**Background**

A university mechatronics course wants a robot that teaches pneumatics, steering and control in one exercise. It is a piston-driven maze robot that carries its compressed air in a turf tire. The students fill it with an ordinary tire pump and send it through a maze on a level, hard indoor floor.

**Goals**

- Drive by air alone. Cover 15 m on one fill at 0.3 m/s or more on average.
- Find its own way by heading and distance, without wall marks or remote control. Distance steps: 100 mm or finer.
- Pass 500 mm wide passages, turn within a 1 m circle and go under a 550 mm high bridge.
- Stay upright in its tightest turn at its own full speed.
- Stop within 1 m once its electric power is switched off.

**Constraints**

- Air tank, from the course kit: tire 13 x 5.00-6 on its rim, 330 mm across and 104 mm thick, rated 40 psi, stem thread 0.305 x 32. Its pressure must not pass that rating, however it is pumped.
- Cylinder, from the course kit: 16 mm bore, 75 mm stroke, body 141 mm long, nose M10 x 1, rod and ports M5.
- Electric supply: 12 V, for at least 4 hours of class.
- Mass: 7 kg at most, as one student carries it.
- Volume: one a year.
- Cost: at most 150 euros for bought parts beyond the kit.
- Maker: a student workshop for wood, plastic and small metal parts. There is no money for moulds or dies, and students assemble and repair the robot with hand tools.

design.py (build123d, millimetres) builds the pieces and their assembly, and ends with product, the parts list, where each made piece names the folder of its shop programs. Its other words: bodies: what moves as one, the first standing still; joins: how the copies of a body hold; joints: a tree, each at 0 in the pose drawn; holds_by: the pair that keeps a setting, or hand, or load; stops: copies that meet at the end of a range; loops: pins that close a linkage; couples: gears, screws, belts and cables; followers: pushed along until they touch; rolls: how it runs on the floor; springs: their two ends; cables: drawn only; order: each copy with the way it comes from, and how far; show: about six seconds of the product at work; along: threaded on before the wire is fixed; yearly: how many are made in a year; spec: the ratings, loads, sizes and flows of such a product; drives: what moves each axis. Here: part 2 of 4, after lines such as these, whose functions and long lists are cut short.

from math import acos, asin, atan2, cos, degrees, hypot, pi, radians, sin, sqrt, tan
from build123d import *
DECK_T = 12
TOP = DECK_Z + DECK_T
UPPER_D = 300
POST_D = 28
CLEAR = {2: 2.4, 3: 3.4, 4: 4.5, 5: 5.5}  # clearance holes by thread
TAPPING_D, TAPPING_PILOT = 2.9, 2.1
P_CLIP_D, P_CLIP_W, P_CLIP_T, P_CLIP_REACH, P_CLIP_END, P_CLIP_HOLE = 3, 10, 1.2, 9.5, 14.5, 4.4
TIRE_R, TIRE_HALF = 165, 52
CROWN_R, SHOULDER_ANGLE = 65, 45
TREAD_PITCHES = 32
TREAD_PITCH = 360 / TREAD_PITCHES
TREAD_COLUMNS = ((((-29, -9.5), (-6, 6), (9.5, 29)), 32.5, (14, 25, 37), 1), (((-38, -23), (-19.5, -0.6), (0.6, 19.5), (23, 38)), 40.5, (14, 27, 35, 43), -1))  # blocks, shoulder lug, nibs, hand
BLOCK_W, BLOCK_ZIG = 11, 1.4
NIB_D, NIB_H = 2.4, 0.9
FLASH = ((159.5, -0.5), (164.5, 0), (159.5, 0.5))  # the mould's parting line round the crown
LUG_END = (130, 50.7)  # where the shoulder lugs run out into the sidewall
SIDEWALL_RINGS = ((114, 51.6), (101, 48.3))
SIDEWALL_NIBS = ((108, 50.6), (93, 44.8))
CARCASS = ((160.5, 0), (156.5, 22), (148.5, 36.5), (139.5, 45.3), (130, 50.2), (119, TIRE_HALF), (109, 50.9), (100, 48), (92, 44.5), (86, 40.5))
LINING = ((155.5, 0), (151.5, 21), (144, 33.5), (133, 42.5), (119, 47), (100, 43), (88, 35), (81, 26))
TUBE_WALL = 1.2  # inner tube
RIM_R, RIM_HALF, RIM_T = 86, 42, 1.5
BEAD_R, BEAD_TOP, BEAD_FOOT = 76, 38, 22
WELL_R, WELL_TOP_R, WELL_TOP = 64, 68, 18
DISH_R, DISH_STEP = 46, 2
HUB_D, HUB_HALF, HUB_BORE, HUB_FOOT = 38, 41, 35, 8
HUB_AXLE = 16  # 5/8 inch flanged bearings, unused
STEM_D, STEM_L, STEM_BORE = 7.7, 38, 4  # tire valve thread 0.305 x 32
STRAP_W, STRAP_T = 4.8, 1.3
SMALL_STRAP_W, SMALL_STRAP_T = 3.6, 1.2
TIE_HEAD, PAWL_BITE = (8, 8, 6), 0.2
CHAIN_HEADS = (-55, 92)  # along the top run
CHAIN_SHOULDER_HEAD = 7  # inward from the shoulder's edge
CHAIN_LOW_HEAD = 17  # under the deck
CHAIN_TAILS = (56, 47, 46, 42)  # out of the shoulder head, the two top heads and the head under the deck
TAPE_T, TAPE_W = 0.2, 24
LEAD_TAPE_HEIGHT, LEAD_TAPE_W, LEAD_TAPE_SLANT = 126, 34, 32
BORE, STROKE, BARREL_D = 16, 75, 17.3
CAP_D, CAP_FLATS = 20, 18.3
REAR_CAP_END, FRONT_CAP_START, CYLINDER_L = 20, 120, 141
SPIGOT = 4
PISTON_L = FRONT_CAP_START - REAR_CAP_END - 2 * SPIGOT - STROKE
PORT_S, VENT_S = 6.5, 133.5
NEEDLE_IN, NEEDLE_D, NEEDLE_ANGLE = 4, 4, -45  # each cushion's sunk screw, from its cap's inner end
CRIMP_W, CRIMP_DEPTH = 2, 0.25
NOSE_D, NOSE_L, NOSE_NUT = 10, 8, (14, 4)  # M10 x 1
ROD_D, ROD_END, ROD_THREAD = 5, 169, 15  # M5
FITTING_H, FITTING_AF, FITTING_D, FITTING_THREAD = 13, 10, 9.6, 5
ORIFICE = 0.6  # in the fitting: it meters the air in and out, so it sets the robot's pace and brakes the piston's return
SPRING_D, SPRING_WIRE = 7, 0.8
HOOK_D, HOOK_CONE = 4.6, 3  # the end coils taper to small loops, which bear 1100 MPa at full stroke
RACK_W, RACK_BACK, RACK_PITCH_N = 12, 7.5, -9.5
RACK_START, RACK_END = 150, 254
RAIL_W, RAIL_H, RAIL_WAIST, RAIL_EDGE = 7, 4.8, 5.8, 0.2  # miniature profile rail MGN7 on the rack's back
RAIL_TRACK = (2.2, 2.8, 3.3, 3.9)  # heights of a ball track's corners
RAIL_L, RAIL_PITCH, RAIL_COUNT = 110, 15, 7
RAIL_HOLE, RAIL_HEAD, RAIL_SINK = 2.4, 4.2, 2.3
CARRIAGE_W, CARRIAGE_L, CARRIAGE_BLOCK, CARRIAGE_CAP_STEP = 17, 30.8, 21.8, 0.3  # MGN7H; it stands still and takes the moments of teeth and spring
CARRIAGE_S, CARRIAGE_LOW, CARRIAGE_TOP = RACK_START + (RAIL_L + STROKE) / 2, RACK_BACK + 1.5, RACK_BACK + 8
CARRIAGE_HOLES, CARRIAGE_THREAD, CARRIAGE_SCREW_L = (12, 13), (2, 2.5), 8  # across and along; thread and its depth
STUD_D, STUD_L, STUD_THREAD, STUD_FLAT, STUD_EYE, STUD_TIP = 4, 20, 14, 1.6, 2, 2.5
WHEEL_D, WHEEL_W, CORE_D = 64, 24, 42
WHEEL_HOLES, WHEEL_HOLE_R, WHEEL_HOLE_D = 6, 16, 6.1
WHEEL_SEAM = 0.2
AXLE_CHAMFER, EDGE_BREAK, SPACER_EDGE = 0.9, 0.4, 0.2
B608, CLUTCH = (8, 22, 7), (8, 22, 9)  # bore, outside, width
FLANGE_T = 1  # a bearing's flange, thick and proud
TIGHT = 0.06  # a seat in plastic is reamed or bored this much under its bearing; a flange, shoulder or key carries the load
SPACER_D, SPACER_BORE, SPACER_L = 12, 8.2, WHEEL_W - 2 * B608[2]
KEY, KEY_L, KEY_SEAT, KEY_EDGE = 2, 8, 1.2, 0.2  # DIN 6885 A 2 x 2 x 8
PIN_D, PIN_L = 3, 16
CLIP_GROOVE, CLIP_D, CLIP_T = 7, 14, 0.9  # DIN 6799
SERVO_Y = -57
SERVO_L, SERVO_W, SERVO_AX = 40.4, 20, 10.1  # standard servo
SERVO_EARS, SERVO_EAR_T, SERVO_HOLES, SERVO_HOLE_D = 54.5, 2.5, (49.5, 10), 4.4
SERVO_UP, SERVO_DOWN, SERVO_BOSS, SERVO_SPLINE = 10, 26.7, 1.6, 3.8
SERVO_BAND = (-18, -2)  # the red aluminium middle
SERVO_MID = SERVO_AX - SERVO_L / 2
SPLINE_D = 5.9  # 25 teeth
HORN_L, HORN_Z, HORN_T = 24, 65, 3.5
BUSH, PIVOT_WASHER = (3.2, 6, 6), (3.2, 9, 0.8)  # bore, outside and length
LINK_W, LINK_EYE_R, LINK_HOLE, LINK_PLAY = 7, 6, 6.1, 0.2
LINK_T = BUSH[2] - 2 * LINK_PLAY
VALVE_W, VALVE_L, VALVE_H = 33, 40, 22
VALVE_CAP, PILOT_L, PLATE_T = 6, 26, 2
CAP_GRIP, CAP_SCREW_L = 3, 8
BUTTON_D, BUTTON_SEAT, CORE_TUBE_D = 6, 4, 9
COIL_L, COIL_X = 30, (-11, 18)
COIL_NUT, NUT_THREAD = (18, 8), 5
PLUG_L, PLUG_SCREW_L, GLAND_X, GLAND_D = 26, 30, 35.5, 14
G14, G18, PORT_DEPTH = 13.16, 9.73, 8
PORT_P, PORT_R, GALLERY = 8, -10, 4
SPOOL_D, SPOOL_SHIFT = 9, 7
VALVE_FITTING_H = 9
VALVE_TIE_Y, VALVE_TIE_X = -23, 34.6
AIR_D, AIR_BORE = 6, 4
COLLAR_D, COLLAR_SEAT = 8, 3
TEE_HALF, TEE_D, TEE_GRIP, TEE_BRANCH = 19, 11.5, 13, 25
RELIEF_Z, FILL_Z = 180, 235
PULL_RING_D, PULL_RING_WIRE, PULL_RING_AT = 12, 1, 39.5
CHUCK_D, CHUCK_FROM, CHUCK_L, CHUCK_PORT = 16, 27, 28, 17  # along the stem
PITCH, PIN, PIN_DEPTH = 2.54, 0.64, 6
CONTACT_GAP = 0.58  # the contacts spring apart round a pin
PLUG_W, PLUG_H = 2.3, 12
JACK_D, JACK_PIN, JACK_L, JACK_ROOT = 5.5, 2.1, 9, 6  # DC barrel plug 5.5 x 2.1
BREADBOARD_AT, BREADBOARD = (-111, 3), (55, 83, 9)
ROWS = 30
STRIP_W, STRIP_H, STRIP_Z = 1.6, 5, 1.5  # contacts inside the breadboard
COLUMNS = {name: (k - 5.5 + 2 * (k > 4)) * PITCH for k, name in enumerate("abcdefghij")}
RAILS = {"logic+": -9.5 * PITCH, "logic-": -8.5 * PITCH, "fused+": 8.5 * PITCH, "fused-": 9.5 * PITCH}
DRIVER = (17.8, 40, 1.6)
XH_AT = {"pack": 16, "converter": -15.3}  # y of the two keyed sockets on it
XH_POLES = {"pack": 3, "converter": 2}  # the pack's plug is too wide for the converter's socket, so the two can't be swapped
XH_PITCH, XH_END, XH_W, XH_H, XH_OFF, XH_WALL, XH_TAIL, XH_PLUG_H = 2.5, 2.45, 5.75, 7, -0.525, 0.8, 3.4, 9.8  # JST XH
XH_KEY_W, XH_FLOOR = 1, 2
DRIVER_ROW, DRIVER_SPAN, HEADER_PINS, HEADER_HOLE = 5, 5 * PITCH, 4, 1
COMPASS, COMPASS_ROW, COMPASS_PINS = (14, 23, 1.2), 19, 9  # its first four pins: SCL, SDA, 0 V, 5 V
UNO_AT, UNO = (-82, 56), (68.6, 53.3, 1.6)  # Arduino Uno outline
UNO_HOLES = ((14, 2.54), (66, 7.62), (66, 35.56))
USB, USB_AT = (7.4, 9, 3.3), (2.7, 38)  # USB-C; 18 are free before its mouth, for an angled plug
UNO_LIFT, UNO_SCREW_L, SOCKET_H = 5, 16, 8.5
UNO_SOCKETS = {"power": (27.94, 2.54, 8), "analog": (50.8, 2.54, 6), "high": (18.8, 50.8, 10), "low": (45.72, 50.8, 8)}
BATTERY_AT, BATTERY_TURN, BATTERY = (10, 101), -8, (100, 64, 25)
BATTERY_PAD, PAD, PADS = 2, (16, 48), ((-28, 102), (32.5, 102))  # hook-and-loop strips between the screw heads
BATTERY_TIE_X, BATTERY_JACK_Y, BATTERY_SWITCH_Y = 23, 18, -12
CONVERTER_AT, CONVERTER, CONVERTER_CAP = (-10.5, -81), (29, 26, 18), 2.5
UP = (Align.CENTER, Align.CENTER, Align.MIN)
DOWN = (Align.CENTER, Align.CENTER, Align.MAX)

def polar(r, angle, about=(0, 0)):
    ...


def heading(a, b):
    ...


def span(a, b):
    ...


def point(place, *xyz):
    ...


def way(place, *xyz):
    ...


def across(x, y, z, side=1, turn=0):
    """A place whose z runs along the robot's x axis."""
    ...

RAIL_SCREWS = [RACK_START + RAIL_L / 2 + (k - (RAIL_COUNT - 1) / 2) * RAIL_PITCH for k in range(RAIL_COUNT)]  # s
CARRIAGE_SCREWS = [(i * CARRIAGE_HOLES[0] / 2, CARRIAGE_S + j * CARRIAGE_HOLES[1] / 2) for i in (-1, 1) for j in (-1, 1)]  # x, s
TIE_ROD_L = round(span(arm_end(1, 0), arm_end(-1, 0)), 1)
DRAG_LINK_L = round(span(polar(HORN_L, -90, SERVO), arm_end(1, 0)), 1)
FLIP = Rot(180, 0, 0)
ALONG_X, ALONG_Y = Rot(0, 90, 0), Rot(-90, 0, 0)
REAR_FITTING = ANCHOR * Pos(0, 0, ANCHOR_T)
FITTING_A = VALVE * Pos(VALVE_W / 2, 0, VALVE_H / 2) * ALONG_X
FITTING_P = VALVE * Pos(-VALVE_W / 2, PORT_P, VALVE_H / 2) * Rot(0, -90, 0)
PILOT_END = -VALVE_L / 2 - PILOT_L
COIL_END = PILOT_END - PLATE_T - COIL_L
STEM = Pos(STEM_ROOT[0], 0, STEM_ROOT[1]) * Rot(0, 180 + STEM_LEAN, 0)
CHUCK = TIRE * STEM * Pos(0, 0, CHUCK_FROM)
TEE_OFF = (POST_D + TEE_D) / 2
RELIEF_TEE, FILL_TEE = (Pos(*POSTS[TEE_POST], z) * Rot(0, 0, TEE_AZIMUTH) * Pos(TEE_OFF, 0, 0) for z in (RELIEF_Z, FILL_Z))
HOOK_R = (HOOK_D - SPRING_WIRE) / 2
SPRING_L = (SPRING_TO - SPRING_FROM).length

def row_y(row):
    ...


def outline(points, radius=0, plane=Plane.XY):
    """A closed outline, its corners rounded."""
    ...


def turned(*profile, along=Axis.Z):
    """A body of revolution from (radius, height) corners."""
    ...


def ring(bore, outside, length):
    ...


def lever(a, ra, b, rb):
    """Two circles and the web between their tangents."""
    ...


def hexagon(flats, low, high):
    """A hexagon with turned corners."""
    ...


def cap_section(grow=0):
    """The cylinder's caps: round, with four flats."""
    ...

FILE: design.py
def link(length, boss=0):
    """A flat link from its first eye, which a boss may raise, along x."""
    with BuildPart() as bar:
        with BuildSketch():
            Rectangle(length, LINK_W, align=(Align.MIN, Align.CENTER))
            with Locations((0, 0), (length, 0)):
                Circle(LINK_EYE_R)
        extrude(amount=LINK_T)
        if boss:
            Cylinder(LINK_EYE_R - 1, LINK_T + boss, align=UP)
        with Locations((0, 0), (length, 0)):
            Hole(LINK_HOLE / 2)
    return bar.part


def make_drag_link():
    return link(DRAG_LINK_L, BUSH[2])


def make_tie_rod():
    return link(TIE_ROD_L)


HEADER_HOLES = [(side * DRIVER_SPAN / 2, (k - (HEADER_PINS - 1) / 2) * PITCH) for side in (-1, 1) for k in range(HEADER_PINS)]
XH_PINS = {name: [(k - (poles - 1) / 2) * XH_PITCH for k in range(poles)] for name, poles in XH_POLES.items()}  # the first is plus, the last minus


def make_driver_board():
    with BuildPart() as board:
        with BuildSketch():
            Rectangle(*DRIVER[:2])
            with Locations(*HEADER_HOLES, *[(x, y) for name, y in XH_AT.items() for x in XH_PINS[name]]):
                Circle(HEADER_HOLE / 2, mode=Mode.SUBTRACT)
        extrude(amount=DRIVER[2])
    return board.part


# ================================================================ bought: the wheel that is the air tank
def both_sides(half):
    """A profile from its half at z >= 0, which starts on the middle plane."""
    return [(r, -z) for r, z in half[:0:-1]] + list(half)


def envelope(angle):
    """A point of the tread's surface, by the direction in which it faces."""
    return polar(CROWN_R, angle, (TIRE_R - CROWN_R, 0))


def tread_band():
    """The ring that the tread blocks are cut from, one pitch of it."""
    buried = [(r - 2, 0.95 * z) for r, z in CARCASS[:4]] + [(LUG_END[0], LUG_END[1] - 3)]
    with BuildPart() as band:
        with BuildSketch(Plane.XZ.rotated((0, 0, -TREAD_PITCH / 2))):
            with BuildLine():
                ThreePointArc(envelope(-SHOULDER_ANGLE), envelope(0), envelope(SHOULDER_ANGLE))
                for side in (1, -1):
                    Polyline(*[(r, side * z) for r, z in (envelope(SHOULDER_ANGLE), LUG_END, buried[-1])])
                Spline(*both_sides(buried))
            make_face()
        revolve(axis=Axis.Z, revolution_arc=TREAD_PITCH)
    return band.part


def tread_column(blocks, lug, nibs, hand):
    """Chevron blocks across the tread, a shoulder lug at each end, and the nibs that the mould's vents leave."""
    w, zig, knee = BLOCK_W / 2, hand * BLOCK_ZIG, 44
    with BuildPart() as column:
        with BuildSketch(Plane.YZ.offset(LUG_END[0] - 5)):
            for low, high in blocks:
                mid = (low + high) / 2
                Polygon((-w - zig, low), (w - zig, low), (w + zig, mid), (w - zig, high), (-w - zig, high), (-w + zig, mid), align=None)
            corners = [(-w - zig / 2, lug), (w - zig / 2, lug), (w, knee), (w - 0.8, TIRE_HALF + 1), (-w + 0.8, TIRE_HALF + 1), (-w, knee)]
            for side in (1, -1):
                Polygon(*[(y, side * z) for y, z in corners][::side], align=None)
        extrude(amount=TIRE_R)
        add(tread_band(), mode=Mode.INTERSECT)
        angles = [side * degrees(asin(z / CROWN_R)) for z in nibs for side in (1, -1)]
        with Locations(*[Pos(envelope(a)[0], zig / 2, envelope(a)[1]) * Rot(0, 90 - a, 0) for a in angles]):
            Cylinder(NIB_D / 2, 2 * NIB_H)
    return column.part


def make_tire():
    with BuildPart() as pitch:
        with BuildSketch(Plane.XZ):
            with BuildLine():
                Spline(*both_sides(CARCASS))
                Spline(*both_sides(LINING))
                for side in (1, -1):
                    Polyline(*[(r, side * z) for r, z in (CARCASS[-1], (BEAD_R, BEAD_TOP), (BEAD_R, LINING[-1][1]), LINING[-1])])
            make_face()
            with Locations(*[(r, side * z) for r, z in SIDEWALL_RINGS for side in (1, -1)]):
                RegularPolygon(0.75, 4)
            Polygon(*FLASH, align=None)
        revolve(axis=Axis.Z, revolution_arc=TREAD_PITCH)
        add([Rot(0, 0, TREAD_PITCH * (0.25 + k / 2)) * tread_column(*column) for k, column in enumerate(TREAD_COLUMNS)])
    with BuildPart() as vented:
        add(pitch.part)
        with Locations(*[(*polar(r, TREAD_PITCH / 2), side * z) for r, z in SIDEWALL_NIBS for side in (1, -1)]):
            Cylinder(NIB_D / 2, 2.6)
    skins = [Shell(part.faces() - part.faces().filter_by(GeomType.PLANE).sort_by(SortBy.AREA)[-2:]) for part in (pitch, vented)]
    return Solid(Shell([face for k in range(TREAD_PITCHES) for face in skins[k % 2].transformed((0, 0, k * TREAD_PITCH)).faces()]))


def make_inner_tube():
    outside = ((WELL_R, 0), (WELL_TOP_R, WELL_TOP), (BEAD_R, BEAD_FOOT), (BEAD_R, LINING[-1][1]), LINING[-1])
    inside = ((WELL_R + TUBE_WALL, 0), (WELL_TOP_R + 1, WELL_TOP - 0.8), (BEAD_R + TUBE_WALL, BEAD_FOOT - 0.8), (BEAD_R + TUBE_WALL, 24.8), (81.7, 24.8))
    lining = [polar(span((115, 0), p) - TUBE_WALL - 0.2, heading((115, 0), p), (115, 0)) for p in LINING[:-1]] + [inside[-1]]
    with BuildPart() as tube:
        with BuildSketch(Plane.XZ):
            with BuildLine():
                Polyline(*both_sides(outside))
                Spline(*both_sides(LINING))
            make_face()
        revolve(axis=Axis.Z)
        with Locations(STEM * Pos(0, 0, -2)):
            Cylinder(STEM_D / 2, STEM_L + 2, align=UP)
        with BuildSketch(Plane.XZ):
            with BuildLine():
                Polyline(*both_sides(inside))
                Spline(*both_sides(lining))
            make_face()
        revolve(axis=Axis.Z, mode=Mode.SUBTRACT)
        with Locations(STEM * Pos(0, 0, -3)):
            Cylinder(STEM_BORE / 2, STEM_L + 3, align=UP, mode=Mode.SUBTRACT)
    return tube.part


def make_rim():
    """Two pressed halves, welded back to back on a hub tube."""
    tire_side = ((WELL_R, 0), (WELL_TOP_R, WELL_TOP), (BEAD_R, BEAD_FOOT), (BEAD_R, BEAD_TOP), CARCASS[-1])
    dish = ((RIM_R, RIM_HALF), (BEAD_R - RIM_T, BEAD_TOP + 1.4), (BEAD_R - RIM_T, BEAD_FOOT + 1), (WELL_TOP_R - 1.3, WELL_TOP + 1), (WELL_R - 1, RIM_T + DISH_STEP),
            (DISH_R, RIM_T + DISH_STEP), (DISH_R - 3, RIM_T), (HUB_D / 2 + 10, RIM_T), (HUB_D / 2 + 2, HUB_FOOT), (HUB_D / 2, HUB_FOOT), (HUB_D / 2, HUB_HALF))
    with BuildPart() as rim:
        with BuildSketch(Plane.XZ) as section:
            with BuildLine():
                Polyline(*both_sides(tire_side))
                for side in (1, -1):
                    Polyline(*[(r, side * z) for r, z in (tire_side[-1], *dish, (HUB_BORE / 2, HUB_HALF))])
                Line((HUB_BORE / 2, HUB_HALF), (HUB_BORE / 2, -HUB_HALF))
            make_face()
            for corner, radius in ((dish[1], 2.5), (dish[2], 4), (dish[3], 2.5), (dish[4], 10), (dish[5], 3), (dish[6], 3), (dish[7], 4)):
                fillet([v for v in section.vertices() if span((v.X, abs(v.Y)), corner) < 0.01], radius)
        revolve(axis=Axis.Z)
        with Locations(STEM * Pos(0, 0, -3)):
            Cylinder(STEM_D / 2 + 0.3, 20, align=UP, mode=Mode.SUBTRACT)
    return rim.part


def make_hub_bearing():
    r = HUB_AXLE / 2
    return turned((r, -10), (HUB_BORE / 2, -10), (HUB_BORE / 2, 0), (HUB_D / 2, 0), (HUB_D / 2, 1.2), (HUB_D / 2 - 0.8, 2), (r + 4.5, 2), (r + 4, 0.8), (r + 2.8, 0.8), (r + 2.8, 3), (r + 0.5, 3), (r, 2.5))


# ================================================================ bought: cable ties and tape
def strap_loop(inner, thickness):
    """A strap drawn round the face inner."""
    with BuildSketch() as loop:
        add(inner)
        offset(amount=thickness)
        add(inner, mode=Mode.SUBTRACT)
    return loop.sketch


def chain_loop():
    """Round the tire and the upper deck; x across, y up from the tire's middle."""
    corner, crown, top = (UPPER_D / 2, -TIRE_HALF - DECK_T), (TIRE_R - CROWN_R, 0), LUG_END[0] - 7
    leaves = heading(crown, corner) + degrees(acos(CROWN_R / span(crown, corner)))
    with BuildSketch() as inner:
        with BuildLine():
            for side in (1, -1):
                at = lambda angle: (side * envelope(angle)[0], envelope(angle)[1])
                Polyline((side * top, TIRE_HALF), (side * LUG_END[0], LUG_END[1] + 0.2), at(SHOULDER_ANGLE))
                ThreePointArc(at(SHOULDER_ANGLE), at(0), at(leaves))
                Line(at(leaves), (side * corner[0], corner[1]))
            Line(corner, (-corner[0], corner[1]))
            Line((top, TIRE_HALF), (-top, TIRE_HALF))
        make_face()
    return strap_loop(inner.sketch, STRAP_T)


def make_chain_tie(k):
    """Tie k runs from its own head to the next one."""
    lean = heading(envelope(SHOULDER_ANGLE), LUG_END)
    r, z = polar(CHAIN_SHOULDER_HEAD, lean, envelope(SHOULDER_ANGLE))
    heads = [Pos(-r, z) * Rot(0, 0, 180 - lean), *[Pos(x, TIRE_HALF) for x in CHAIN_HEADS], Pos(CHAIN_LOW_HEAD, -TIRE_HALF - DECK_T) * Rot(0, 0, 180)]
    far = 2 * TIRE_R
    around = ([], [], [(far, far), (far, -far)], [(-far, -far), (-far, far)])[k]
    own, following, tail = heads[k], heads[(k + 1) % 4], CHAIN_TAILS[(k + 1) % 4]
    length, width, height = TIE_HEAD
    ends = [tuple(point(place, x, y, 0))[:2] for place, x, y in ((following, STRAP_T / 2, 20), (following, STRAP_T / 2, -20), (own, STRAP_T, -20), (own, STRAP_T, 20))]
    with BuildPart() as tie:
        with BuildSketch():
            add(chain_loop())
            add(outline(ends[:2] + [(0, 0)] + ends[2:] + around), mode=Mode.INTERSECT)
        extrude(amount=STRAP_W / 2, both=True)
        with Locations(following * Pos(0, 0.2)):
            Box(STRAP_T, tail - 8, STRAP_W, align=(Align.CENTER, Align.MIN, Align.CENTER))
        tip = Plane(following * Pos(0, tail - 7.8) * Rot(0, 90, 0))
        extrude(outline(((-STRAP_W / 2, 0), (STRAP_W / 2, 0), (1, 8), (-1, 8)), plane=tip), STRAP_T / 2, both=True)
        with Locations(own * Pos(0, STRAP_T + 0.05)):
            Box(length, height - STRAP_T, width, align=(Align.CENTER, Align.MIN, Align.CENTER))
            Box(STRAP_T - PAWL_BITE, 2 * height, STRAP_W, mode=Mode.SUBTRACT)
        with Locations(own * Pos(STRAP_T + 0.1, 0.3)):
            Box(length / 2 - STRAP_T - 0.1, 2, STRAP_W, align=(Align.MIN, Align.MIN, Align.CENTER))
    return tie.part


def closed_tie(inner, head, width=SMALL_STRAP_W, thickness=SMALL_STRAP_T):
    """A tie drawn shut round the face inner, its tail cut off."""
    with BuildPart() as tie:
        extrude(strap_loop(inner, thickness), width / 2, both=True)
        with Locations(head * Pos(0, 0.3)):
            Box(1.6 * width, 1.1 * width, 1.6 * width, align=(Align.CENTER, Align.MIN, Align.CENTER))
            Box(thickness, 1.8 * width, width, align=(Align.CENTER, Align.MIN, Align.CENTER))
    return tie.part


def make_valve_tie():
    with BuildSketch() as inner:
        with BuildLine():
            Polyline((VALVE_W / 2 - 4, VALVE_H + 3), (-VALVE_W / 2, VALVE_H), (-VALVE_W / 2, -DECK_T), (VALVE_TIE_X, -DECK_T), (VALVE_TIE_X, 0))
            TangentArc((VALVE_TIE_X, 0), (VALVE_W / 2 - 4, VALVE_H + 3), tangent=(0, 1))
        make_face()
    return closed_tie(inner.sketch, Pos(VALVE_W / 2, -DECK_T) * Rot(0, 0, 180))


def make_battery_tie():
    half, height, low = BATTERY[1] / 2, BATTERY[2], -DECK_T - BATTERY_PAD
    return closed_tie(outline(((-half, low), (half, low), (half, height), (-half, height))), Pos(half - 10, height))


def make_tee_tie():
    """Round a tee on the origin and the post behind it."""
    return closed_tie(lever((-TEE_OFF, 0), POST_D / 2, (0, 0), TEE_D / 2), Pos(-TEE_OFF, POST_D / 2))


def make_tape_band():
    return ring(POST_D, POST_D + 2 * TAPE_T, TAPE_W)


def make_lead_tape():
    """A slanting patch that rises over the servo's lead; x points at the lead."""
    with BuildPart() as tape:
        extrude(strap_loop(lever((0, 0), POST_D / 2, (4.4, 0), POST_D / 2 - 2.2), TAPE_T), 2 * LEAD_TAPE_W, both=True)
        Box(4 * POST_D, 4 * POST_D, LEAD_TAPE_W, rotation=(-LEAD_TAPE_SLANT, 0, 0), mode=Mode.INTERSECT)
        with Locations((-4, 0, 0)):
            Box(POST_D, 2 * POST_D, 6 * LEAD_TAPE_W, align=(Align.MAX, Align.CENTER, Align.CENTER), mode=Mode.SUBTRACT)
    return tape.part


def make_converter_tape():
    """From the converter's front edge up over the servo; y as in the robot, z from the deck."""
    front, low, high = CONVERTER_AT[1] - CONVERTER[1] / 2, CONVERTER[2], SERVO_DOWN + SERVO_EAR_T
    edge = SERVO_Y - SERVO_W / 2
    under = [(front + 1, low), (edge - 9, low), (edge, high), (edge + SERVO_W - 1, high)]
    over = [(edge + SERVO_W - 1, high + TAPE_T), (edge - TAPE_T / 2, high + TAPE_T), (edge - 9 - TAPE_T / 2, low + TAPE_T), (front + 1, low + TAPE_T)]
    with BuildPart() as tape:
        extrude(outline(under + over, plane=Plane.YZ), TAPE_W / 2, both=True)
    return tape.part


# ================================================================ bought: cylinder, along y from its rear face
def cylinder_cap(start, end, port, needle):
    with BuildPart() as cap:
        with BuildSketch(Plane.XZ.offset(-start)):
            add(cap_section())
        extrude(amount=start - end)
        r = CAP_D / 2
        add(turned((0, start), (r - 0.7, start), (r + 0.1, start + 0.8), (r + 0.1, end - 0.8), (r - 0.7, end), (0, end), along=Axis.Y), mode=Mode.INTERSECT)
        with Locations((0, port, CAP_FLATS / 2)):
            Hole(2.5, 5)  # M5 port
            Hole(1.5, CAP_FLATS / 2)
        with Locations(Rot(0, NEEDLE_ANGLE, 0) * Pos(0, needle, r)):
            Hole(NEEDLE_D / 2, 0.8)
            Box(0.6, NEEDLE_D - 1, 3.2, mode=Mode.SUBTRACT)
    return cap.part


def make_rear_cap():
    with BuildPart() as cap:
        add(cylinder_cap(0, REAR_CAP_END, PORT_S, REAR_CAP_END - NEEDLE_IN))
        with Locations(Pos(0, REAR_CAP_END, 0) * ALONG_Y):
            Cylinder(BORE / 2, SPIGOT, align=UP)
        with Locations(Pos(0, PORT_S - 2.5, 0) * ALONG_Y):
            Cylinder(3, REAR_CAP_END, align=UP, mode=Mode.SUBTRACT)
    return cap.part


ROD_SEAL_S = VENT_S + 6


def make_front_cap():
    with BuildPart() as cap:
        add(cylinder_cap(FRONT_CAP_START, CYLINDER_L, VENT_S, FRONT_CAP_START + NEEDLE_IN))
        with Locations(Pos(0, FRONT_CAP_START, 0) * ALONG_Y):
            Cylinder(BORE / 2, SPIGOT, align=DOWN)
        with Locations(Pos(0, CYLINDER_L, 0) * ALONG_Y):
            Cylinder(NOSE_D / 2, NOSE_L, align=UP)
            Cylinder(ROD_D / 2 + 0.025, CYLINDER_L, mode=Mode.SUBTRACT)
        with Locations(Pos(0, VENT_S + 2, 0) * ALONG_Y):
            Cylinder(4, VENT_S, align=DOWN, mode=Mode.SUBTRACT)
        with Locations(Pos(0, ROD_SEAL_S, 0) * ALONG_Y):
            Cylinder(ROD_D / 2 + 1.25, 2.1, mode=Mode.SUBTRACT)
    return cap.part


def make_barrel():
    r = BARREL_D / 2
    crimps = [(r - depth, s + ds) for s in (REAR_CAP_END + SPIGOT / 2, FRONT_CAP_START - SPIGOT / 2) for depth, ds in ((0, -CRIMP_W / 2), (CRIMP_DEPTH, 0), (0, CRIMP_W / 2))]
    return turned((BORE / 2, REAR_CAP_END), (r, REAR_CAP_END), *crimps, (r, FRONT_CAP_START), (BORE / 2, FRONT_CAP_START), along=Axis.Y)


PISTON_S = REAR_CAP_END + SPIGOT


def make_piston_rod():
    r, mid, end = BORE / 2 - 0.05, PISTON_S + PISTON_L / 2, PISTON_S + PISTON_L
    return turned((0, PISTON_S), (r, PISTON_S), (r, mid - 1.35), (6.3, mid - 1.35), (6.3, mid + 1.35), (r, mid + 1.35), (r, end), (ROD_D / 2, end),
                  (ROD_D / 2, ROD_END - 0.5), (ROD_D / 2 - 0.5, ROD_END), (0, ROD_END), along=Axis.Y)


def make_o_ring(bore, cord):
    with BuildPart() as seal:
        Torus((bore + cord) / 2, cord / 2)
    return seal.part


def make_return_spring():
    neck = HOOK_R + 1.5
    outside = [(HOOK_D / 2, neck), (SPRING_D / 2, neck + HOOK_CONE), (SPRING_D / 2, SPRING_L - neck - HOOK_CONE), (HOOK_D / 2, SPRING_L - neck)]
    with BuildPart() as spring:
        add(turned(*outside, *[(r - SPRING_WIRE, z) for r, z in outside[::-1]]))
        for z, toward in ((0, 1), (SPRING_L, -1)):
            with Locations((0, 0, z)):
                Torus(HOOK_R, SPRING_WIRE / 2, rotation=(90, 0, 0))
            with Locations((0, 0, z + toward * (HOOK_R + 1))):
                Box(SPRING_WIRE * 0.7, SPRING_WIRE * 0.7, 2)
            with Locations((0, 0, z + toward * (neck + 0.5))):
                Box(2 * HOOK_R + 0.4, SPRING_WIRE * 0.8, SPRING_WIRE)
    return spring.part


def make_spring_stud():
    """Its eye on the origin, along y; the thread points to -z."""
    with BuildPart() as stud:
        with Locations((0, 0, STUD_TIP - STUD_L)):
            add(make_pin(STUD_D, STUD_L))
        with Locations((0, 0, STUD_TIP)):
            with GridLocations(0, STUD_FLAT + STUD_D, 1, 2):
                Box(STUD_D, STUD_D, STUD_L - STUD_THREAD, align=DOWN, mode=Mode.SUBTRACT)
        Cylinder(STUD_EYE / 2, STUD_D, rotation=(90, 0, 0), mode=Mode.SUBTRACT)
    return stud.part


# ================================================================ bought: the rack's rail and carriage, in the cylinder's frame
def rail_bar(play=0):
    side, waist, top = RAIL_W / 2 + play, RAIL_WAIST / 2 + play, RAIL_H + play
    half = [(side, 0), *zip((side, waist, waist, side), RAIL_TRACK), (side, top - RAIL_EDGE), (side - RAIL_EDGE, top)]
    end = Plane(Pos(0, RACK_START + RAIL_L, RACK_BACK) * Rot(90, 0, 0))
    with BuildPart() as bar:
        extrude(outline(half + [(-x, n) for x, n in half[::-1]], plane=end), RAIL_L)
    return bar.part


def make_rack_rail():
    with BuildPart() as rail:
        add(rail_bar())
        with Locations(*[(0, s, RACK_BACK + RAIL_H) for s in RAIL_SCREWS]):
            CounterBoreHole(RAIL_HOLE / 2, RAIL_HEAD / 2, RAIL_SINK)
    return rail.part


def make_rack_carriage():
    height = CARRIAGE_TOP - CARRIAGE_LOW
    with BuildPart() as carriage:
        with Locations((0, CARRIAGE_S, CARRIAGE_LOW)):
            Box(CARRIAGE_W, CARRIAGE_BLOCK, height, align=UP)
            Box(CARRIAGE_W - 2 * CARRIAGE_CAP_STEP, CARRIAGE_L, height - CARRIAGE_CAP_STEP, align=UP)  # end caps and wipers
        add(rail_bar(0.15), mode=Mode.SUBTRACT)
        with Locations(*[(*p, CARRIAGE_TOP) for p in CARRIAGE_SCREWS]):
            Hole(CARRIAGE_THREAD[0] / 2, CARRIAGE_THREAD[1])
    return carriage.part


# ================================================================ bought: valve, lying on z = 0 with its coil toward -y
def valve_box(x0, x1, y0, y1, edge=0.8, inset=0):
    with BuildPart() as box:
        with Locations(((x0 + x1) / 2, (y0 + y1) / 2, VALVE_H / 2)):
            Box(x1 - x0, y1 - y0, VALVE_H - 2 * inset)
        chamfer(box.edges().filter_by(Axis.Y), edge)
    return box.part


CAP_SCREWS = [Pos(12 * side, VALVE_L / 2 + CAP_GRIP, VALVE_H / 2 - 6.5 * side) * ALONG_Y for side in (1, -1)]
BUTTON = across(VALVE_W / 2, PILOT_END + 9, VALVE_H / 2 + 3)


def make_valve_body():
    with BuildPart() as body:
        add(valve_box(-VALVE_W / 2, VALVE_W / 2, -VALVE_L / 2, VALVE_L / 2, 0.5))
        with Locations(Pos(0, 0, VALVE_H / 2) * ALONG_Y):
            Cylinder(SPOOL_D / 2, VALVE_L, mode=Mode.SUBTRACT)
        for side, y, gallery, d in ((1, 0, 0, G14), (-1, PORT_P, PORT_P, G14), (-1, PORT_R, PORT_R + 1, G18)):
            with Locations(across(side * VALVE_W / 2, y, VALVE_H / 2, side)):
                Cylinder(d / 2, PORT_DEPTH, align=DOWN, mode=Mode.SUBTRACT)
            with Locations(across(0, gallery, VALVE_H / 2, side)):
                Cylinder(GALLERY / 2, VALVE_W / 2, align=UP, mode=Mode.SUBTRACT)
        with Locations((8, 11.5, VALVE_H), (8, -11.5, VALVE_H)):
            Hole(1.65)
        with Locations(*CAP_SCREWS):
            Hole(1.5, CAP_SCREW_L + 1)
    return body.part


SPOOL_END = VALVE_L / 2 - SPOOL_SHIFT
SPOOL_POCKET = 8


def make_valve_spool():
    r = SPOOL_D / 2 - 0.02
    return turned((0, -VALVE_L / 2), (r, -VALVE_L / 2), (r, -11.5), (2, -11.5), (2, 3), (r, 3), (r, SPOOL_END), (3, SPOOL_END), (3, SPOOL_END - SPOOL_POCKET), (0, SPOOL_END - SPOOL_POCKET), along=Axis.Y)


def make_valve_cap():
    with BuildPart() as cap:
        add(valve_box(-VALVE_W / 2, VALVE_W / 2, VALVE_L / 2, VALVE_L / 2 + VALVE_CAP))
        with Locations(*CAP_SCREWS):
            Cylinder(3, VALVE_CAP, align=UP, mode=Mode.SUBTRACT)
            Hole(1.6)
        with Locations(Pos(0, VALVE_L / 2, VALVE_H / 2) * ALONG_Y):
            Cylinder(0.75, VALVE_CAP, align=UP, mode=Mode.SUBTRACT)  # breather
    return cap.part

def make_valve_pilot():
    with BuildPart() as pilot:
        add(valve_box(-VALVE_W / 2, VALVE_W / 2, PILOT_END, -VALVE_L / 2))
        with Locations(BUTTON):
            Hole(BUTTON_D / 2, BUTTON_SEAT)
    return pilot.part


def make_valve_core():
    """The plate and the armature's tube, on which the coil sits."""
    with BuildPart() as core:
        add(valve_box(-VALVE_W / 2, VALVE_W / 2, PILOT_END - PLATE_T, PILOT_END))
        with Locations(Pos(0, PILOT_END - PLATE_T, VALVE_H / 2) * ALONG_Y):
            Cylinder(CORE_TUBE_D / 2, COIL_L + NUT_THREAD, align=DOWN)
    return core.part


def make_valve_coil():
    with BuildPart() as coil:
        add(valve_box(*COIL_X, COIL_END, COIL_END + COIL_L, 1.5))
        with Locations(Pos(0, COIL_END, VALVE_H / 2) * ALONG_Y):
            Cylinder(CORE_TUBE_D / 2, COIL_L, align=UP, mode=Mode.SUBTRACT)
        with Locations(across(COIL_X[1], PLUG_Y, VALVE_H / 2)):
            Hole(1.5, PLUG_SCREW_L - PLUG_L + 1)
    return coil.part


def make_coil_nut():
    r, length = COIL_NUT[0] / 2, COIL_NUT[1]
    with BuildPart() as nut:
        add(turned((CORE_TUBE_D / 2, 0), (r, 0), (r, 2), (r - 1.5, 2), (r - 1.5, 3.5), (r, 3.5), (r, length - 1), (r - 1, length), (CORE_TUBE_D / 2, length)))
        with Locations((0, 0, length)):
            with PolarLocations(r, 10):
                Box(1.6, 2, 8, mode=Mode.SUBTRACT)
    return nut.part


PLUG_Y = COIL_END + COIL_L / 2 + 1
PLUG_HALF = 14.5
GLAND_END = PLUG_Y - PLUG_HALF - 16


def make_valve_plug():
    """The clear housing of the coil's plug."""
    with BuildPart() as plug:
        add(valve_box(COIL_X[1], COIL_X[1] + PLUG_L, PLUG_Y - PLUG_HALF, PLUG_Y + PLUG_HALF, 1, 0.5))
        with Locations(Pos(GLAND_X, PLUG_Y - PLUG_HALF, VALVE_H / 2) * ALONG_Y):
            Cylinder(GLAND_D / 2, 12, align=DOWN)
            Cylinder(4, 24, mode=Mode.SUBTRACT)
        add(valve_box(COIL_X[1], COIL_X[1] + PLUG_L - 1.5, PLUG_Y - PLUG_HALF + 1.5, PLUG_Y + PLUG_HALF - 1.5, 0.3, 2), mode=Mode.SUBTRACT)
        with Locations(across(COIL_X[1], PLUG_Y, VALVE_H / 2)):
            Cylinder(1.5, PLUG_L, align=UP, mode=Mode.SUBTRACT)
    return plug.part


TERMINAL_L = 14


def make_valve_terminals():
    with BuildPart() as block:
        add(valve_box(COIL_X[1], COIL_X[1] + TERMINAL_L, PLUG_Y - PLUG_HALF + 1.5, PLUG_Y + PLUG_HALF - 1.5, 0.3, 2))
        with Locations((COIL_X[1] + TERMINAL_L, PLUG_Y, VALVE_H - 2), (COIL_X[1] + TERMINAL_L, PLUG_Y, 2)):
            Box(2 * TERMINAL_L - 4, 5, 4, mode=Mode.SUBTRACT)
        with Locations(across(COIL_X[1], PLUG_Y, VALVE_H / 2)):
            Cylinder(1.5, TERMINAL_L, align=UP, mode=Mode.SUBTRACT)
    return block.part


def make_gland_nut():
    with BuildPart() as nut:
        add(turned((GLAND_D / 2, 0), (9, 0), (9, 7.5), (7.5, 9), (3.5, 9), (3.5, 5), (GLAND_D / 2, 5)))
        with Locations((0, 0, 4.5)):
            with PolarLocations(9.3, 6):
                Box(2, 8, 9, mode=Mode.SUBTRACT)
    return nut.part


def make_valve_button():
    return turned((0, -BUTTON_SEAT), (BUTTON_D / 2, -BUTTON_SEAT), (BUTTON_D / 2, 4), (BUTTON_D / 2 - 0.5, 4.5), (0, 4.5))


# ================================================================ bought: air line
def push_in(thread, thread_l, flats, d, height, depth):
    """A straight push-in fitting; the tube stops at z = depth."""
    with BuildPart() as body:
        add(hexagon(flats, 0, height * 0.55))
        Cylinder(d / 2, height, align=UP)
        Cylinder(thread / 2, thread_l, align=DOWN)
        Hole(min(AIR_BORE, thread / 2) / 2)
        with Locations((0, 0, depth)):
            Cylinder(AIR_D / 2, height, align=UP, mode=Mode.SUBTRACT)
        with Locations((0, 0, height)):
            Hole(COLLAR_D / 2, COLLAR_SEAT)
    return body.part


def make_cylinder_fitting():
    with BuildPart() as fitting:
        add(push_in(5, FITTING_THREAD, FITTING_AF, FITTING_D, FITTING_H, 2))
        add(ring(ORIFICE, 4, 1))
    return fitting.part


def make_collar():
    return turned((AIR_D / 2, -COLLAR_SEAT), (COLLAR_D / 2, -COLLAR_SEAT), (COLLAR_D / 2, 1), (5.8, 1), (5.8, 2.1), (5.4, 2.5), (AIR_D / 2, 2.5))


def make_silencer():
    with BuildPart() as silencer:
        add(hexagon(12, 0, 4))
        add(turned((0, -6), (G18 / 2, -6), (G18 / 2, 4), (5.3, 4), (4.2, 19), (0, 19)))
        with Locations((0, 0, -6)):
            Cylinder(2.5, 22, align=UP, mode=Mode.SUBTRACT)
        with Locations((0, 0, 10), (0, 0, 13)):
            Cylinder(0.5, 12, rotation=(0, 90, 0), mode=Mode.SUBTRACT)
    return silencer.part


def make_tee():
    """Push-in ends along z, a G1/8 socket along x."""
    with BuildPart() as tee:
        half = [(AIR_BORE / 2, TEE_HALF - TEE_GRIP), (AIR_D / 2, TEE_HALF - TEE_GRIP), (AIR_D / 2, TEE_HALF), (TEE_D / 2, TEE_HALF), (TEE_D / 2, TEE_HALF - 1.5), (4, TEE_HALF - 1.5),
                (4, TEE_HALF - 2.5), (TEE_D / 2, TEE_HALF - 2.5), (TEE_D / 2, 8), (4.8, 6.5)]
        add(turned(*half, *[(r, -z) for r, z in half[::-1]]))
        with Locations(ALONG_X):
            with Locations((0, 0, 2.5)):
                Cylinder(4, 8, align=UP)
            add(hexagon(14, 9, TEE_BRANCH))
            Cylinder(1.6, TEE_BRANCH, align=UP, mode=Mode.SUBTRACT)
            with Locations((0, 0, TEE_BRANCH)):
                Hole(G18 / 2, PORT_DEPTH)
    return tee.part


def make_relief_valve():
    with BuildPart() as valve:
        add(turned((0, -6), (G18 / 2, -6), (G18 / 2, 0), (7.5, 0), (7.5, 36), (2, 36), (2, 42), (0, 42)))
        add(hexagon(16, 0, 6))
        add(hexagon(16, 32, 37))
        with Locations((0, 0, -6)):
            Cylinder(2, 14, align=UP, mode=Mode.SUBTRACT)
        with Locations((0, 0, 12)):
            Cylinder(1.5, 16, rotation=(0, 90, 0), mode=Mode.SUBTRACT)
        with Locations((0, 0, PULL_RING_AT)):
            Cylinder(0.8 * PULL_RING_WIRE, 6, rotation=(0, 90, 0), mode=Mode.SUBTRACT)
    return valve.part


def make_pull_ring():
    """It hangs in the relief valve's stem; a pull on it lets the tank's air out."""
    r = (PULL_RING_D - PULL_RING_WIRE) / 2
    with BuildPart() as pull:
        with Locations((0, 0.1 - r, PULL_RING_AT)):
            Torus(r, PULL_RING_WIRE / 2)
    return pull.part


def make_fill_valve():
    with BuildPart() as valve:
        add(turned((0, -6), (G18 / 2, -6), (G18 / 2, 3), (STEM_D / 2, 3), (STEM_D / 2, 18), (0, 18)))
        add(hexagon(12, 0, 6))
        with Locations((0, 0, -6)):
            Cylinder(2, 16, align=UP, mode=Mode.SUBTRACT)
    return valve.part


def make_fill_cap():
    return turned((STEM_D / 2, 0), (4.7, 0), (4.7, 8), (3.5, 11), (0, 11), (0, 9), (STEM_D / 2, 9))


def make_chuck():
    """Clips on the stem along z; the hose leaves toward -x."""
    with BuildPart() as chuck:
        add(turned((STEM_D / 2, 0), (CHUCK_D / 2 - 1, 0), (CHUCK_D / 2, 1), (CHUCK_D / 2, CHUCK_L), (0, CHUCK_L), (0, CHUCK_PORT + 3), (2, CHUCK_PORT + 3), (2, STEM_L - CHUCK_FROM), (STEM_D / 2, STEM_L - CHUCK_FROM)))
        with Locations(across(-4, 0, CHUCK_PORT, -1)):
            Cylinder(4.5, 12, align=UP)
        with Locations(across(0, 0, CHUCK_PORT, -1)):
            Cylinder(1.6, 16, align=UP, mode=Mode.SUBTRACT)
        with Locations(across(-6, 0, CHUCK_PORT, -1)):
            Cylinder(AIR_D / 2, 10, align=UP, mode=Mode.SUBTRACT)
    return chuck.part


def make_chuck_lever():
    with BuildPart() as handle:
        extrude(outline(((-6, CHUCK_L), (6, CHUCK_L), (5, CHUCK_L + 8), (1, CHUCK_L + 26), (-2.5, CHUCK_L + 26), (-4, CHUCK_L + 8)), 1, Plane.XZ), 4, both=True)
    return handle.part


def air_tube(start, end, via=()):
    """Tube between two sockets, each given as (place, z of its floor, z up to which the tube is straight)."""
    (a, a0, a1), (b, b0, b1) = start, end
    with BuildPart() as tube:
        with BuildLine() as path:
            Line(point(a, 0, 0, a0), point(a, 0, 0, a1))
            Spline(point(a, 0, 0, a1), *[(x, y, TOP + h) for x, y, h in via], point(b, 0, 0, b1), tangents=(way(a, 0, 0, 1), way(b, 0, 0, -1)), tangent_scalars=(1, 1))
            Line(point(b, 0, 0, b1), point(b, 0, 0, b0))
        with BuildSketch(Plane(a * Pos(0, 0, a0))):
            Circle(AIR_D / 2)
            Circle(AIR_BORE / 2, mode=Mode.SUBTRACT)
        sweep(path=path.wire())
    return tube.part


TEE_SOCKET = (TEE_HALF - TEE_GRIP, TEE_HALF + 2)
VALVE_SOCKET = (-3, VALVE_FITTING_H + 3.5)


def make_cylinder_tube():
    return air_tube((REAR_FITTING, 2, FITTING_H + 3), (FITTING_A, *VALVE_SOCKET), ((16, -76, 107), (24, -38, 105), (36, -2, 96), (64, 33, 82), (102, 54, 63), (129, 61, 46), (142, 55, 27), (131, 43, 13.5)))


def make_supply_tube():
    return air_tube((RELIEF_TEE * FLIP, *TEE_SOCKET), (FITTING_P, *VALVE_SOCKET), ((-52, 70, 57), (-33, 55, 44), (-8, 42, 36), (12, 37, 28), (33, 41, 15)))


def make_tee_tube():
    return ring(AIR_BORE, AIR_D, FILL_Z - RELIEF_Z - 2 * TEE_SOCKET[0])


def make_chuck_hose():
    return air_tube((CHUCK * across(0, 0, CHUCK_PORT, -1), 6, 17), (FILL_TEE, *TEE_SOCKET))


# ================================================================ bought: wheels, bearings and fasteners
def make_wheel_tread():
    w, core, r = WHEEL_W / 2, CORE_D / 2, WHEEL_D / 2
    with BuildPart() as tread:
        with BuildSketch(Plane.XZ):
            with BuildLine():
                Line((core, -w + 0.5), (core, w - 0.5))
                Spline(*both_sides(((r, 0), (r - 1.2, 6), (r - 5, 10.3), (core, w - 0.5))))
            make_face()
            with Locations((r, 0)):
                RegularPolygon(WHEEL_SEAM, 4, mode=Mode.SUBTRACT)  # mould line
        revolve(axis=Axis.Z)
    return tread.part


def make_wheel_core():
    w, seat, web = WHEEL_W / 2, (B608[1] - TIGHT) / 2, SPACER_L / 2
    half = [(seat - 2.5, web), (seat, web), (seat, w), (CORE_D / 2 - 0.5, w), (CORE_D / 2, w - 0.5)]
    with BuildPart() as core:
        add(turned(*half, *[(r, -z) for r, z in half[::-1]]))
        with PolarLocations(WHEEL_HOLE_R, WHEEL_HOLES):
            Hole(WHEEL_HOLE_D / 2)
    return core.part


def race_d(size):
    """Outside of a bearing's inner ring."""
    return size[0] + 0.32 * (size[1] - size[0])


def make_inner_ring(size):
    return ring(size[0], race_d(size), size[2])


def make_outer_ring(size, flanged=False):
    inner, outer, w = race_d(size) / 2 + 0.1, size[1] / 2, size[2]
    shield = outer - 0.2 * (outer - size[0] / 2) - 0.4
    foot = [(outer + FLANGE_T, 0), (outer + FLANGE_T, FLANGE_T), (outer, FLANGE_T)] if flanged else [(outer, 0)]
    return turned((inner, 0.3), (shield, 0.3), (shield, 0), *foot, (outer, w), (shield, w), (shield, w - 0.3), (inner, w - 0.3))


def make_clutch_ring(plain, floor, toward):
    """A ring with a keyway on its x side, whose floor lies at the radius floor and looks toward +x or -x."""
    with BuildPart() as keyed:
        add(plain)
        with Locations((floor + toward * KEY, 0)):
            Box(2 * KEY, KEY, CLUTCH[2], align=UP, mode=Mode.SUBTRACT)
    return keyed.part


def make_key():
    with BuildPart() as key:
        with BuildSketch():
            SlotOverall(KEY_L, KEY)
        extrude(amount=KEY)
        chamfer(key.edges().group_by(Axis.Z)[0] + key.edges().group_by(Axis.Z)[-1], KEY_EDGE)
    return key.part


def make_bush():
    bore, outside, length = BUSH
    with BuildPart() as bush:
        Cylinder(outside / 2, length, align=UP)
        chamfer(bush.edges().filter_by(GeomType.CIRCLE), SPACER_EDGE)
        Hole(bore / 2)
    return bush.part


P_CLIP_TOP = 2 * P_CLIP_T


def make_p_clip():
    """The lead runs along y; the legs reach toward +x, drawn shut."""
    r = P_CLIP_D / 2 + P_CLIP_T
    with BuildPart() as clip:
        with BuildSketch(Plane.XZ):
            Rectangle(P_CLIP_END, P_CLIP_TOP, align=Align.MIN)
            with Locations((0, r)):
                Circle(r)
                Circle(P_CLIP_D / 2, mode=Mode.SUBTRACT)
        extrude(amount=P_CLIP_W / 2, both=True)
        fillet(clip.edges().filter_by(Axis.Z).group_by(Axis.X)[-1], 0.4 * P_CLIP_W)
        with Locations((P_CLIP_REACH, 0)):
            Hole(P_CLIP_HOLE / 2)
    return clip.part


def screw(d, length, head, drive, point_l=0):
    """head: its profile from the shank to the axis; drive: a hexagon socket's flats, or 0 for a cross."""
    top = max(z for _, z in head)
    tip = [(0.15, -length), (d / 2, point_l - length)] if point_l else [(0.38 * d, -length), (d / 2, 0.12 * d - length)]
    with BuildPart() as body:
        add(turned((0, -length), *tip, *head, (0, top)))
        with BuildSketch(Plane.XY.offset(top)):
            if drive:
                RegularPolygon(drive / 2, 6, major_radius=False)
            else:
                Rectangle(d, d / 5)
                Rectangle(d / 5, d)
        extrude(amount=-0.4 * d, mode=Mode.SUBTRACT)
    return body.part


def make_cap_screw(d, length, head_d=None):
    r = head_d / 2 if head_d else 0.85 * d
    return screw(d, length, ((d / 2, 0), (r, 0), (r, 0.9 * d), (r - 0.08 * d, d)), 0.8 * d)


def make_button_screw(d, length):
    r, k = {3: 2.85, 4: 3.8, 5: 4.75, 8: 7}[d], 0.55 * d
    return screw(d, length, ((d / 2, 0), (r, 0), (r, 0.15 * k), (0.9 * r, 0.4 * k), (0.68 * r, 0.76 * k), (0.44 * r, k)), {3: 2, 4: 2.5, 5: 3, 8: 5}[d])


def make_countersunk_screw(d, length):
    return screw(d, length, ((d / 2, -0.62 * d), (1.12 * d, 0)), 0.625 * d)


def make_wood_screw(d, length):
    return screw(d, length, ((d / 2, -d / 2), (d, 0)), 0, 1.2 * d)


def make_tapping_screw(length):
    return screw(TAPPING_D, length, ((TAPPING_D / 2, 0), (2.75, 0), (2.75, 1.4), (1.8, 2.4)), 0, 0.8 * TAPPING_D)


def make_nut(d, flats, height, collar=0):
    with BuildPart() as nut:
        add(hexagon(flats, 0, height))
        if collar:
            with Locations((0, 0, height)):
                Cone(0.47 * flats, 0.4 * flats, collar, align=UP)
        Hole(d / 2)
    return nut.part


def make_insert(d, length):
    return turned((d / 2, -length), ((d + 1) / 2, -length), ((d + 1) / 2, 0), (d / 2, 0))


def make_e_clip():
    with BuildPart() as clip:
        add(ring(CLIP_GROOVE, CLIP_D, CLIP_T))
        Box(CLIP_D, 0.83 * CLIP_GROOVE, 3 * CLIP_T, align=(Align.MIN, Align.CENTER, Align.CENTER), mode=Mode.SUBTRACT)
    return clip.part


def make_pin(d, length):
    return turned((0, 0), (d / 2 - 0.3, 0), (d / 2, 0.3), (d / 2, length - 0.3), (d / 2 - 0.3, length), (0, length))


def make_spring_pin():
    with BuildPart() as pin:
        add(ring(PIN_D - 1.2, PIN_D, PIN_L))
        Box(PIN_D, 0.36, 3 * PIN_L, align=(Align.MIN, Align.CENTER, Align.CENTER), mode=Mode.SUBTRACT)
    return pin.part


# ================================================================ bought: servo, its ears' underside on z = 0
def servo_slice(low, high):
    with BuildPart() as part:
        with BuildSketch(Plane.XY.offset(low)):
            with Locations((SERVO_MID, 0)):
                RectangleRounded(SERVO_L, SERVO_W, 1.5)
        extrude(amount=high - low)
    return part.part


def make_servo_case():
    with BuildPart() as case:
        add(servo_slice(SERVO_BAND[1], SERVO_UP))
        with BuildSketch():
            with Locations((SERVO_MID, 0)):
                RectangleRounded(SERVO_EARS, SERVO_W, 1.6)
                with GridLocations(*SERVO_HOLES, 2, 2):
                    Circle(SERVO_HOLE_D / 2, mode=Mode.SUBTRACT)
        extrude(amount=SERVO_EAR_T)
        with Locations((0, 0, SERVO_UP)):
            Cylinder(6.5, SERVO_BOSS, align=UP)
        with Locations((0, 0, SERVO_UP + SERVO_BOSS)):
            Hole(SPLINE_D / 2 + 0.05, 8)
    return case.part


def make_servo_floor():
    with BuildPart() as floor:
        add(servo_slice(-SERVO_DOWN, SERVO_BAND[0]))
        with Locations((SERVO_MID, 0, -SERVO_DOWN)):
            with GridLocations(SERVO_L - 6, SERVO_W - 6, 2, 2):
                Cylinder(1.7, 1, align=UP, mode=Mode.SUBTRACT)
        with Locations((SERVO_AX, 0, 4 - SERVO_DOWN)):
            Box(3, 6.5, 3.5)  # the lead's grommet
    return floor.part


SPLINE_TOP = SERVO_UP + SERVO_BOSS + SERVO_SPLINE


def make_servo_output():
    low = SERVO_UP + SERVO_BOSS - 8
    return turned((0, low), (SPLINE_D / 2, low), (SPLINE_D / 2, SPLINE_TOP), (1.5, SPLINE_TOP), (1.5, SPLINE_TOP - 6), (0, SPLINE_TOP - 6))


SPLINE_END_Z = TOP + SERVO_EAR_T - SPLINE_TOP


def make_horn():
    """Its underside on z = 0, the arm along x."""
    seat = SPLINE_END_Z - HORN_Z
    with BuildPart() as horn:
        extrude(lever((0, 0), 6, (HORN_L, 0), 3.8), HORN_T, dir=(0, 0, 1))
        Cylinder(5, seat + SERVO_SPLINE - 0.5, align=UP)
        Hole(CLEAR[3] / 2)
        with Locations((0, 0, seat)):
            Cylinder(SPLINE_D / 2, SERVO_SPLINE, align=UP, mode=Mode.SUBTRACT)
        with Locations((HORN_L, 0), (HORN_L - 5, 0)):
            Hole(1.5)
    return horn.part


# ================================================================ bought: electrics
STRIP_HOLES = [(k - 2) * PITCH for k in range(5)]
RAIL_HOLES = [row_y(k) for k in range(ROWS) if k % 6]
STRIP_SEATS = [Pos(COLUMNS[column], row_y(k), STRIP_Z) * Rot(0, 0, 90) for column in "ch" for k in range(ROWS)]
RAIL_SEATS = [Pos(x, 0, STRIP_Z) for x in RAILS.values()]


def strip_room(holes):
    with BuildPart() as room:
        with Locations((0, (holes[0] + holes[-1]) / 2)):
            Box(STRIP_W, holes[-1] - holes[0] + STRIP_W, STRIP_H, align=UP)
    return room.part


def make_strip(holes):
    """The spring clips that join a line of the breadboard's holes; along y."""
    with BuildPart() as strip:
        add(strip_room(holes))
        with Locations(*[(0, y) for y in holes]):
            Box(CONTACT_GAP, CONTACT_GAP, STRIP_H, align=UP, mode=Mode.SUBTRACT)
    return strip.part


def make_breadboard():
    width, length, height = BREADBOARD
    holes = [(x, row_y(k)) for x in COLUMNS.values() for k in range(ROWS)] + [(x, y) for x in RAILS.values() for y in RAIL_HOLES]
    with BuildPart() as board:
        Box(width, length, height, align=UP)
        with Locations((0, 0, height)):
            Box(2.6, length, 5, mode=Mode.SUBTRACT)
            with GridLocations(14.4 * PITCH, 0, 2, 1):
                Box(0.5, length, 1.2, mode=Mode.SUBTRACT)  # seams of the supply strips
        with Locations((0, -length / 2, 0)):
            with GridLocations(width - 10, 0, 2, 1):
                Box(4, 3, height - 3, align=UP)  # dovetails
        with Locations(*[(x, y, height) for x, y in holes]):
            Box(CONTACT_GAP, CONTACT_GAP, height - STRIP_Z - STRIP_H, align=DOWN, mode=Mode.SUBTRACT)
        for seats, line in ((STRIP_SEATS, STRIP_HOLES), (RAIL_SEATS, RAIL_HOLES)):
            with Locations(*seats):
                add(strip_room(line), mode=Mode.SUBTRACT)
    return board.part


def make_jumper_plug():
    with BuildPart() as plug:
        Box(PLUG_W, PLUG_W, PLUG_H, align=UP)
        Box(PIN, PIN, PIN_DEPTH, align=DOWN)
    return plug.part


def make_header(pins=HEADER_PINS):
    with BuildPart() as header:
        Box(PITCH, pins * PITCH, PITCH, align=UP)
        with Locations((0, 0, -PIN_DEPTH)):
            with GridLocations(0, PITCH, 1, pins):
                Box(PIN, PIN, PIN_DEPTH + PITCH + 3, align=UP)
    return header.part


def xh_length(pins):
    return pins[-1] - pins[0] + 2 * XH_END


def xh_keys(pins, height):
    """The two ribs that let a plug in one way round only."""
    with BuildSketch(Plane.XY.offset(height)) as keys:
        with Locations(*[(x, XH_OFF + XH_W / 2) for x in (pins[0], pins[-1])]):
            Rectangle(XH_KEY_W, 2 * XH_WALL, align=(Align.CENTER, Align.MAX))
    return keys.sketch


def make_driver_socket(pins=XH_PINS["converter"]):
    length, width, height = xh_length(pins), XH_W, XH_H
    with BuildPart() as socket:
        with Locations((0, XH_OFF, 0)):
            Box(length, width, height, align=UP)
        with Locations((0, XH_OFF, XH_FLOOR)):
            Box(length - 2 * XH_WALL, width - 2 * XH_WALL, height, align=UP, mode=Mode.SUBTRACT)
        extrude(xh_keys(pins, XH_FLOOR), height, mode=Mode.SUBTRACT)
        with Locations(*[(x, 0, -XH_TAIL) for x in pins]):
            Box(PIN, PIN, XH_TAIL + height - 1, align=UP)
    return socket.part


def make_driver_plug(pins=XH_PINS["converter"]):
    """As it stands in its socket."""
    length, width, height = xh_length(pins), XH_W, XH_H
    with BuildPart() as plug:
        with Locations((0, XH_OFF, XH_FLOOR)):
            Box(length - 2 * XH_WALL - 0.1, width - 2 * XH_WALL - 0.1, XH_PLUG_H - XH_FLOOR, align=UP)
        with Locations((0, XH_OFF, XH_PLUG_H)):
            Box(length, width - 2 * XH_WALL - 0.1, 1, align=DOWN)  # finger grip
        extrude(xh_keys(pins, XH_FLOOR), height - XH_FLOOR)
        with Locations(*[(x, 0, 0) for x in pins]):
            Box(CONTACT_GAP, CONTACT_GAP, height, align=UP, mode=Mode.SUBTRACT)
    return plug.part


def make_pack_socket():
    return make_driver_socket(XH_PINS["pack"])


def make_pack_plug():
    """Its middle pole stays empty."""
    return make_driver_plug(XH_PINS["pack"])


def make_compass():
    """On its header; the board reaches toward -x."""
    width, length, thickness = COMPASS
    with BuildPart() as module:
        add(make_header(COMPASS_PINS))
        with Locations((PITCH / 2 - width / 2, 0, PITCH)):
            Box(width, length, thickness, align=UP)
            with Locations((-1, 0, thickness), (-1, 7, thickness), (-1, -7, thickness)):
                Box(3, 2.5, 1, align=UP)
    return module.part


def make_controller():
    with BuildPart() as board:
        Box(*UNO, align=Align.MIN)
        with Locations(*UNO_HOLES):
            Hole(1.6)
        with Locations((0, 0, UNO[2])):
            for x, y, pins in UNO_SOCKETS.values():
                with Locations((x + (pins - 1) * PITCH / 2, y)):
                    Box(pins * PITCH, PITCH, SOCKET_H, align=UP)
                with Locations(*[(x + k * PITCH, y, SOCKET_H) for k in range(pins)]):
                    Box(CONTACT_GAP, CONTACT_GAP, PIN_DEPTH + 1, align=DOWN, mode=Mode.SUBTRACT)
            for x, y, size in ((46, 16.5, (35, 9, 6.5)), (4.5, 8.5, (13, 9, 11)), (20, 35, (5, 5, 1)), (7.5, 18, (6.5, 3.5, 1.7)), (6, 49, (6, 6, 3.5)), (64.5, 28, (5, 7.6, 2.5))):
                with Locations((x, y)):
                    Box(*size, align=UP)  # processor, supply socket, USB bridge, regulator, reset button, programming header
            with Locations(across(-2, 8.5, 6.5)):
                Cylinder(3.1, 9, align=UP, mode=Mode.SUBTRACT)
    return board.part


def make_usb_socket():
    with BuildPart() as socket:
        Box(*USB, align=UP)
        fillet(socket.edges().filter_by(Axis.X), 1.2)
        with BuildSketch(Plane.YZ.offset(-USB[0] / 2)):
            with Locations((0, USB[2] / 2)):
                SlotOverall(8.3, 2.5)
        extrude(amount=6.2, mode=Mode.SUBTRACT)
    return socket.part


def make_lamp():
    with BuildPart() as lamp:
        Box(3, 2, 1.2, align=UP)
    return lamp.part


JACK_CONTACTS = ((JACK_D - 0.8, JACK_D), (JACK_PIN, JACK_PIN + 0.8))  # bore and outside of the minus sleeve and the plus socket


def make_battery():
    length, width, height = BATTERY
    with BuildPart() as pack:
        Box(length, width, height, align=UP)
        fillet(pack.edges(), 1.5)
        with BuildSketch(Plane.XY.offset(height)):  # curved grip lines
            with Locations((-length * 0.9, width * 0.55)):
                for r in range(122, 77, -6):
                    Circle(r + 0.4)
                    Circle(r - 0.4, mode=Mode.SUBTRACT)
            Rectangle(length - 5, width - 5, mode=Mode.INTERSECT)
        extrude(amount=-0.4, mode=Mode.SUBTRACT)
        with Locations(*[(-length / 2 + 14, y, height) for y in range(-12, 13, 6)]):
            Hole(0.6, 0.5)  # charge lamps
        with Locations(across(-length / 2, BATTERY_JACK_Y, height / 2)):
            add(ring(JACK_PIN, JACK_D, JACK_L + 1), mode=Mode.SUBTRACT)  # socket
        with Locations((-length / 2, BATTERY_SWITCH_Y, height / 2)):
            Box(3, 19, 13)  # rocker switch
            Box(6, 13, 9, rotation=(0, 0, 10))
    return pack.part


def make_battery_pad():
    with BuildPart() as pad:
        Box(*PAD, BATTERY_PAD, align=UP)
    return pad.part


def make_battery_plug():
    """The grip, moulded round the roots of its two contacts."""
    with BuildPart() as grip:
        add(turned((0, 0), (4.5, 0), (4.5, 13), (2.5, 20), (0, 20)))
        add([ring(*size, JACK_ROOT) for size in JACK_CONTACTS], mode=Mode.SUBTRACT)
    return grip.part


def make_converter():
    length, width, height = CONVERTER
    with BuildPart() as case:
        Box(length, width, height, align=UP)
        with Locations(*[(0, side * width / 2, z) for side in (1, -1) for z in range(3, height - 1, 2)]):
            Box(length, 2.4, 0.9, mode=Mode.SUBTRACT)  # cooling fins
    return case.part
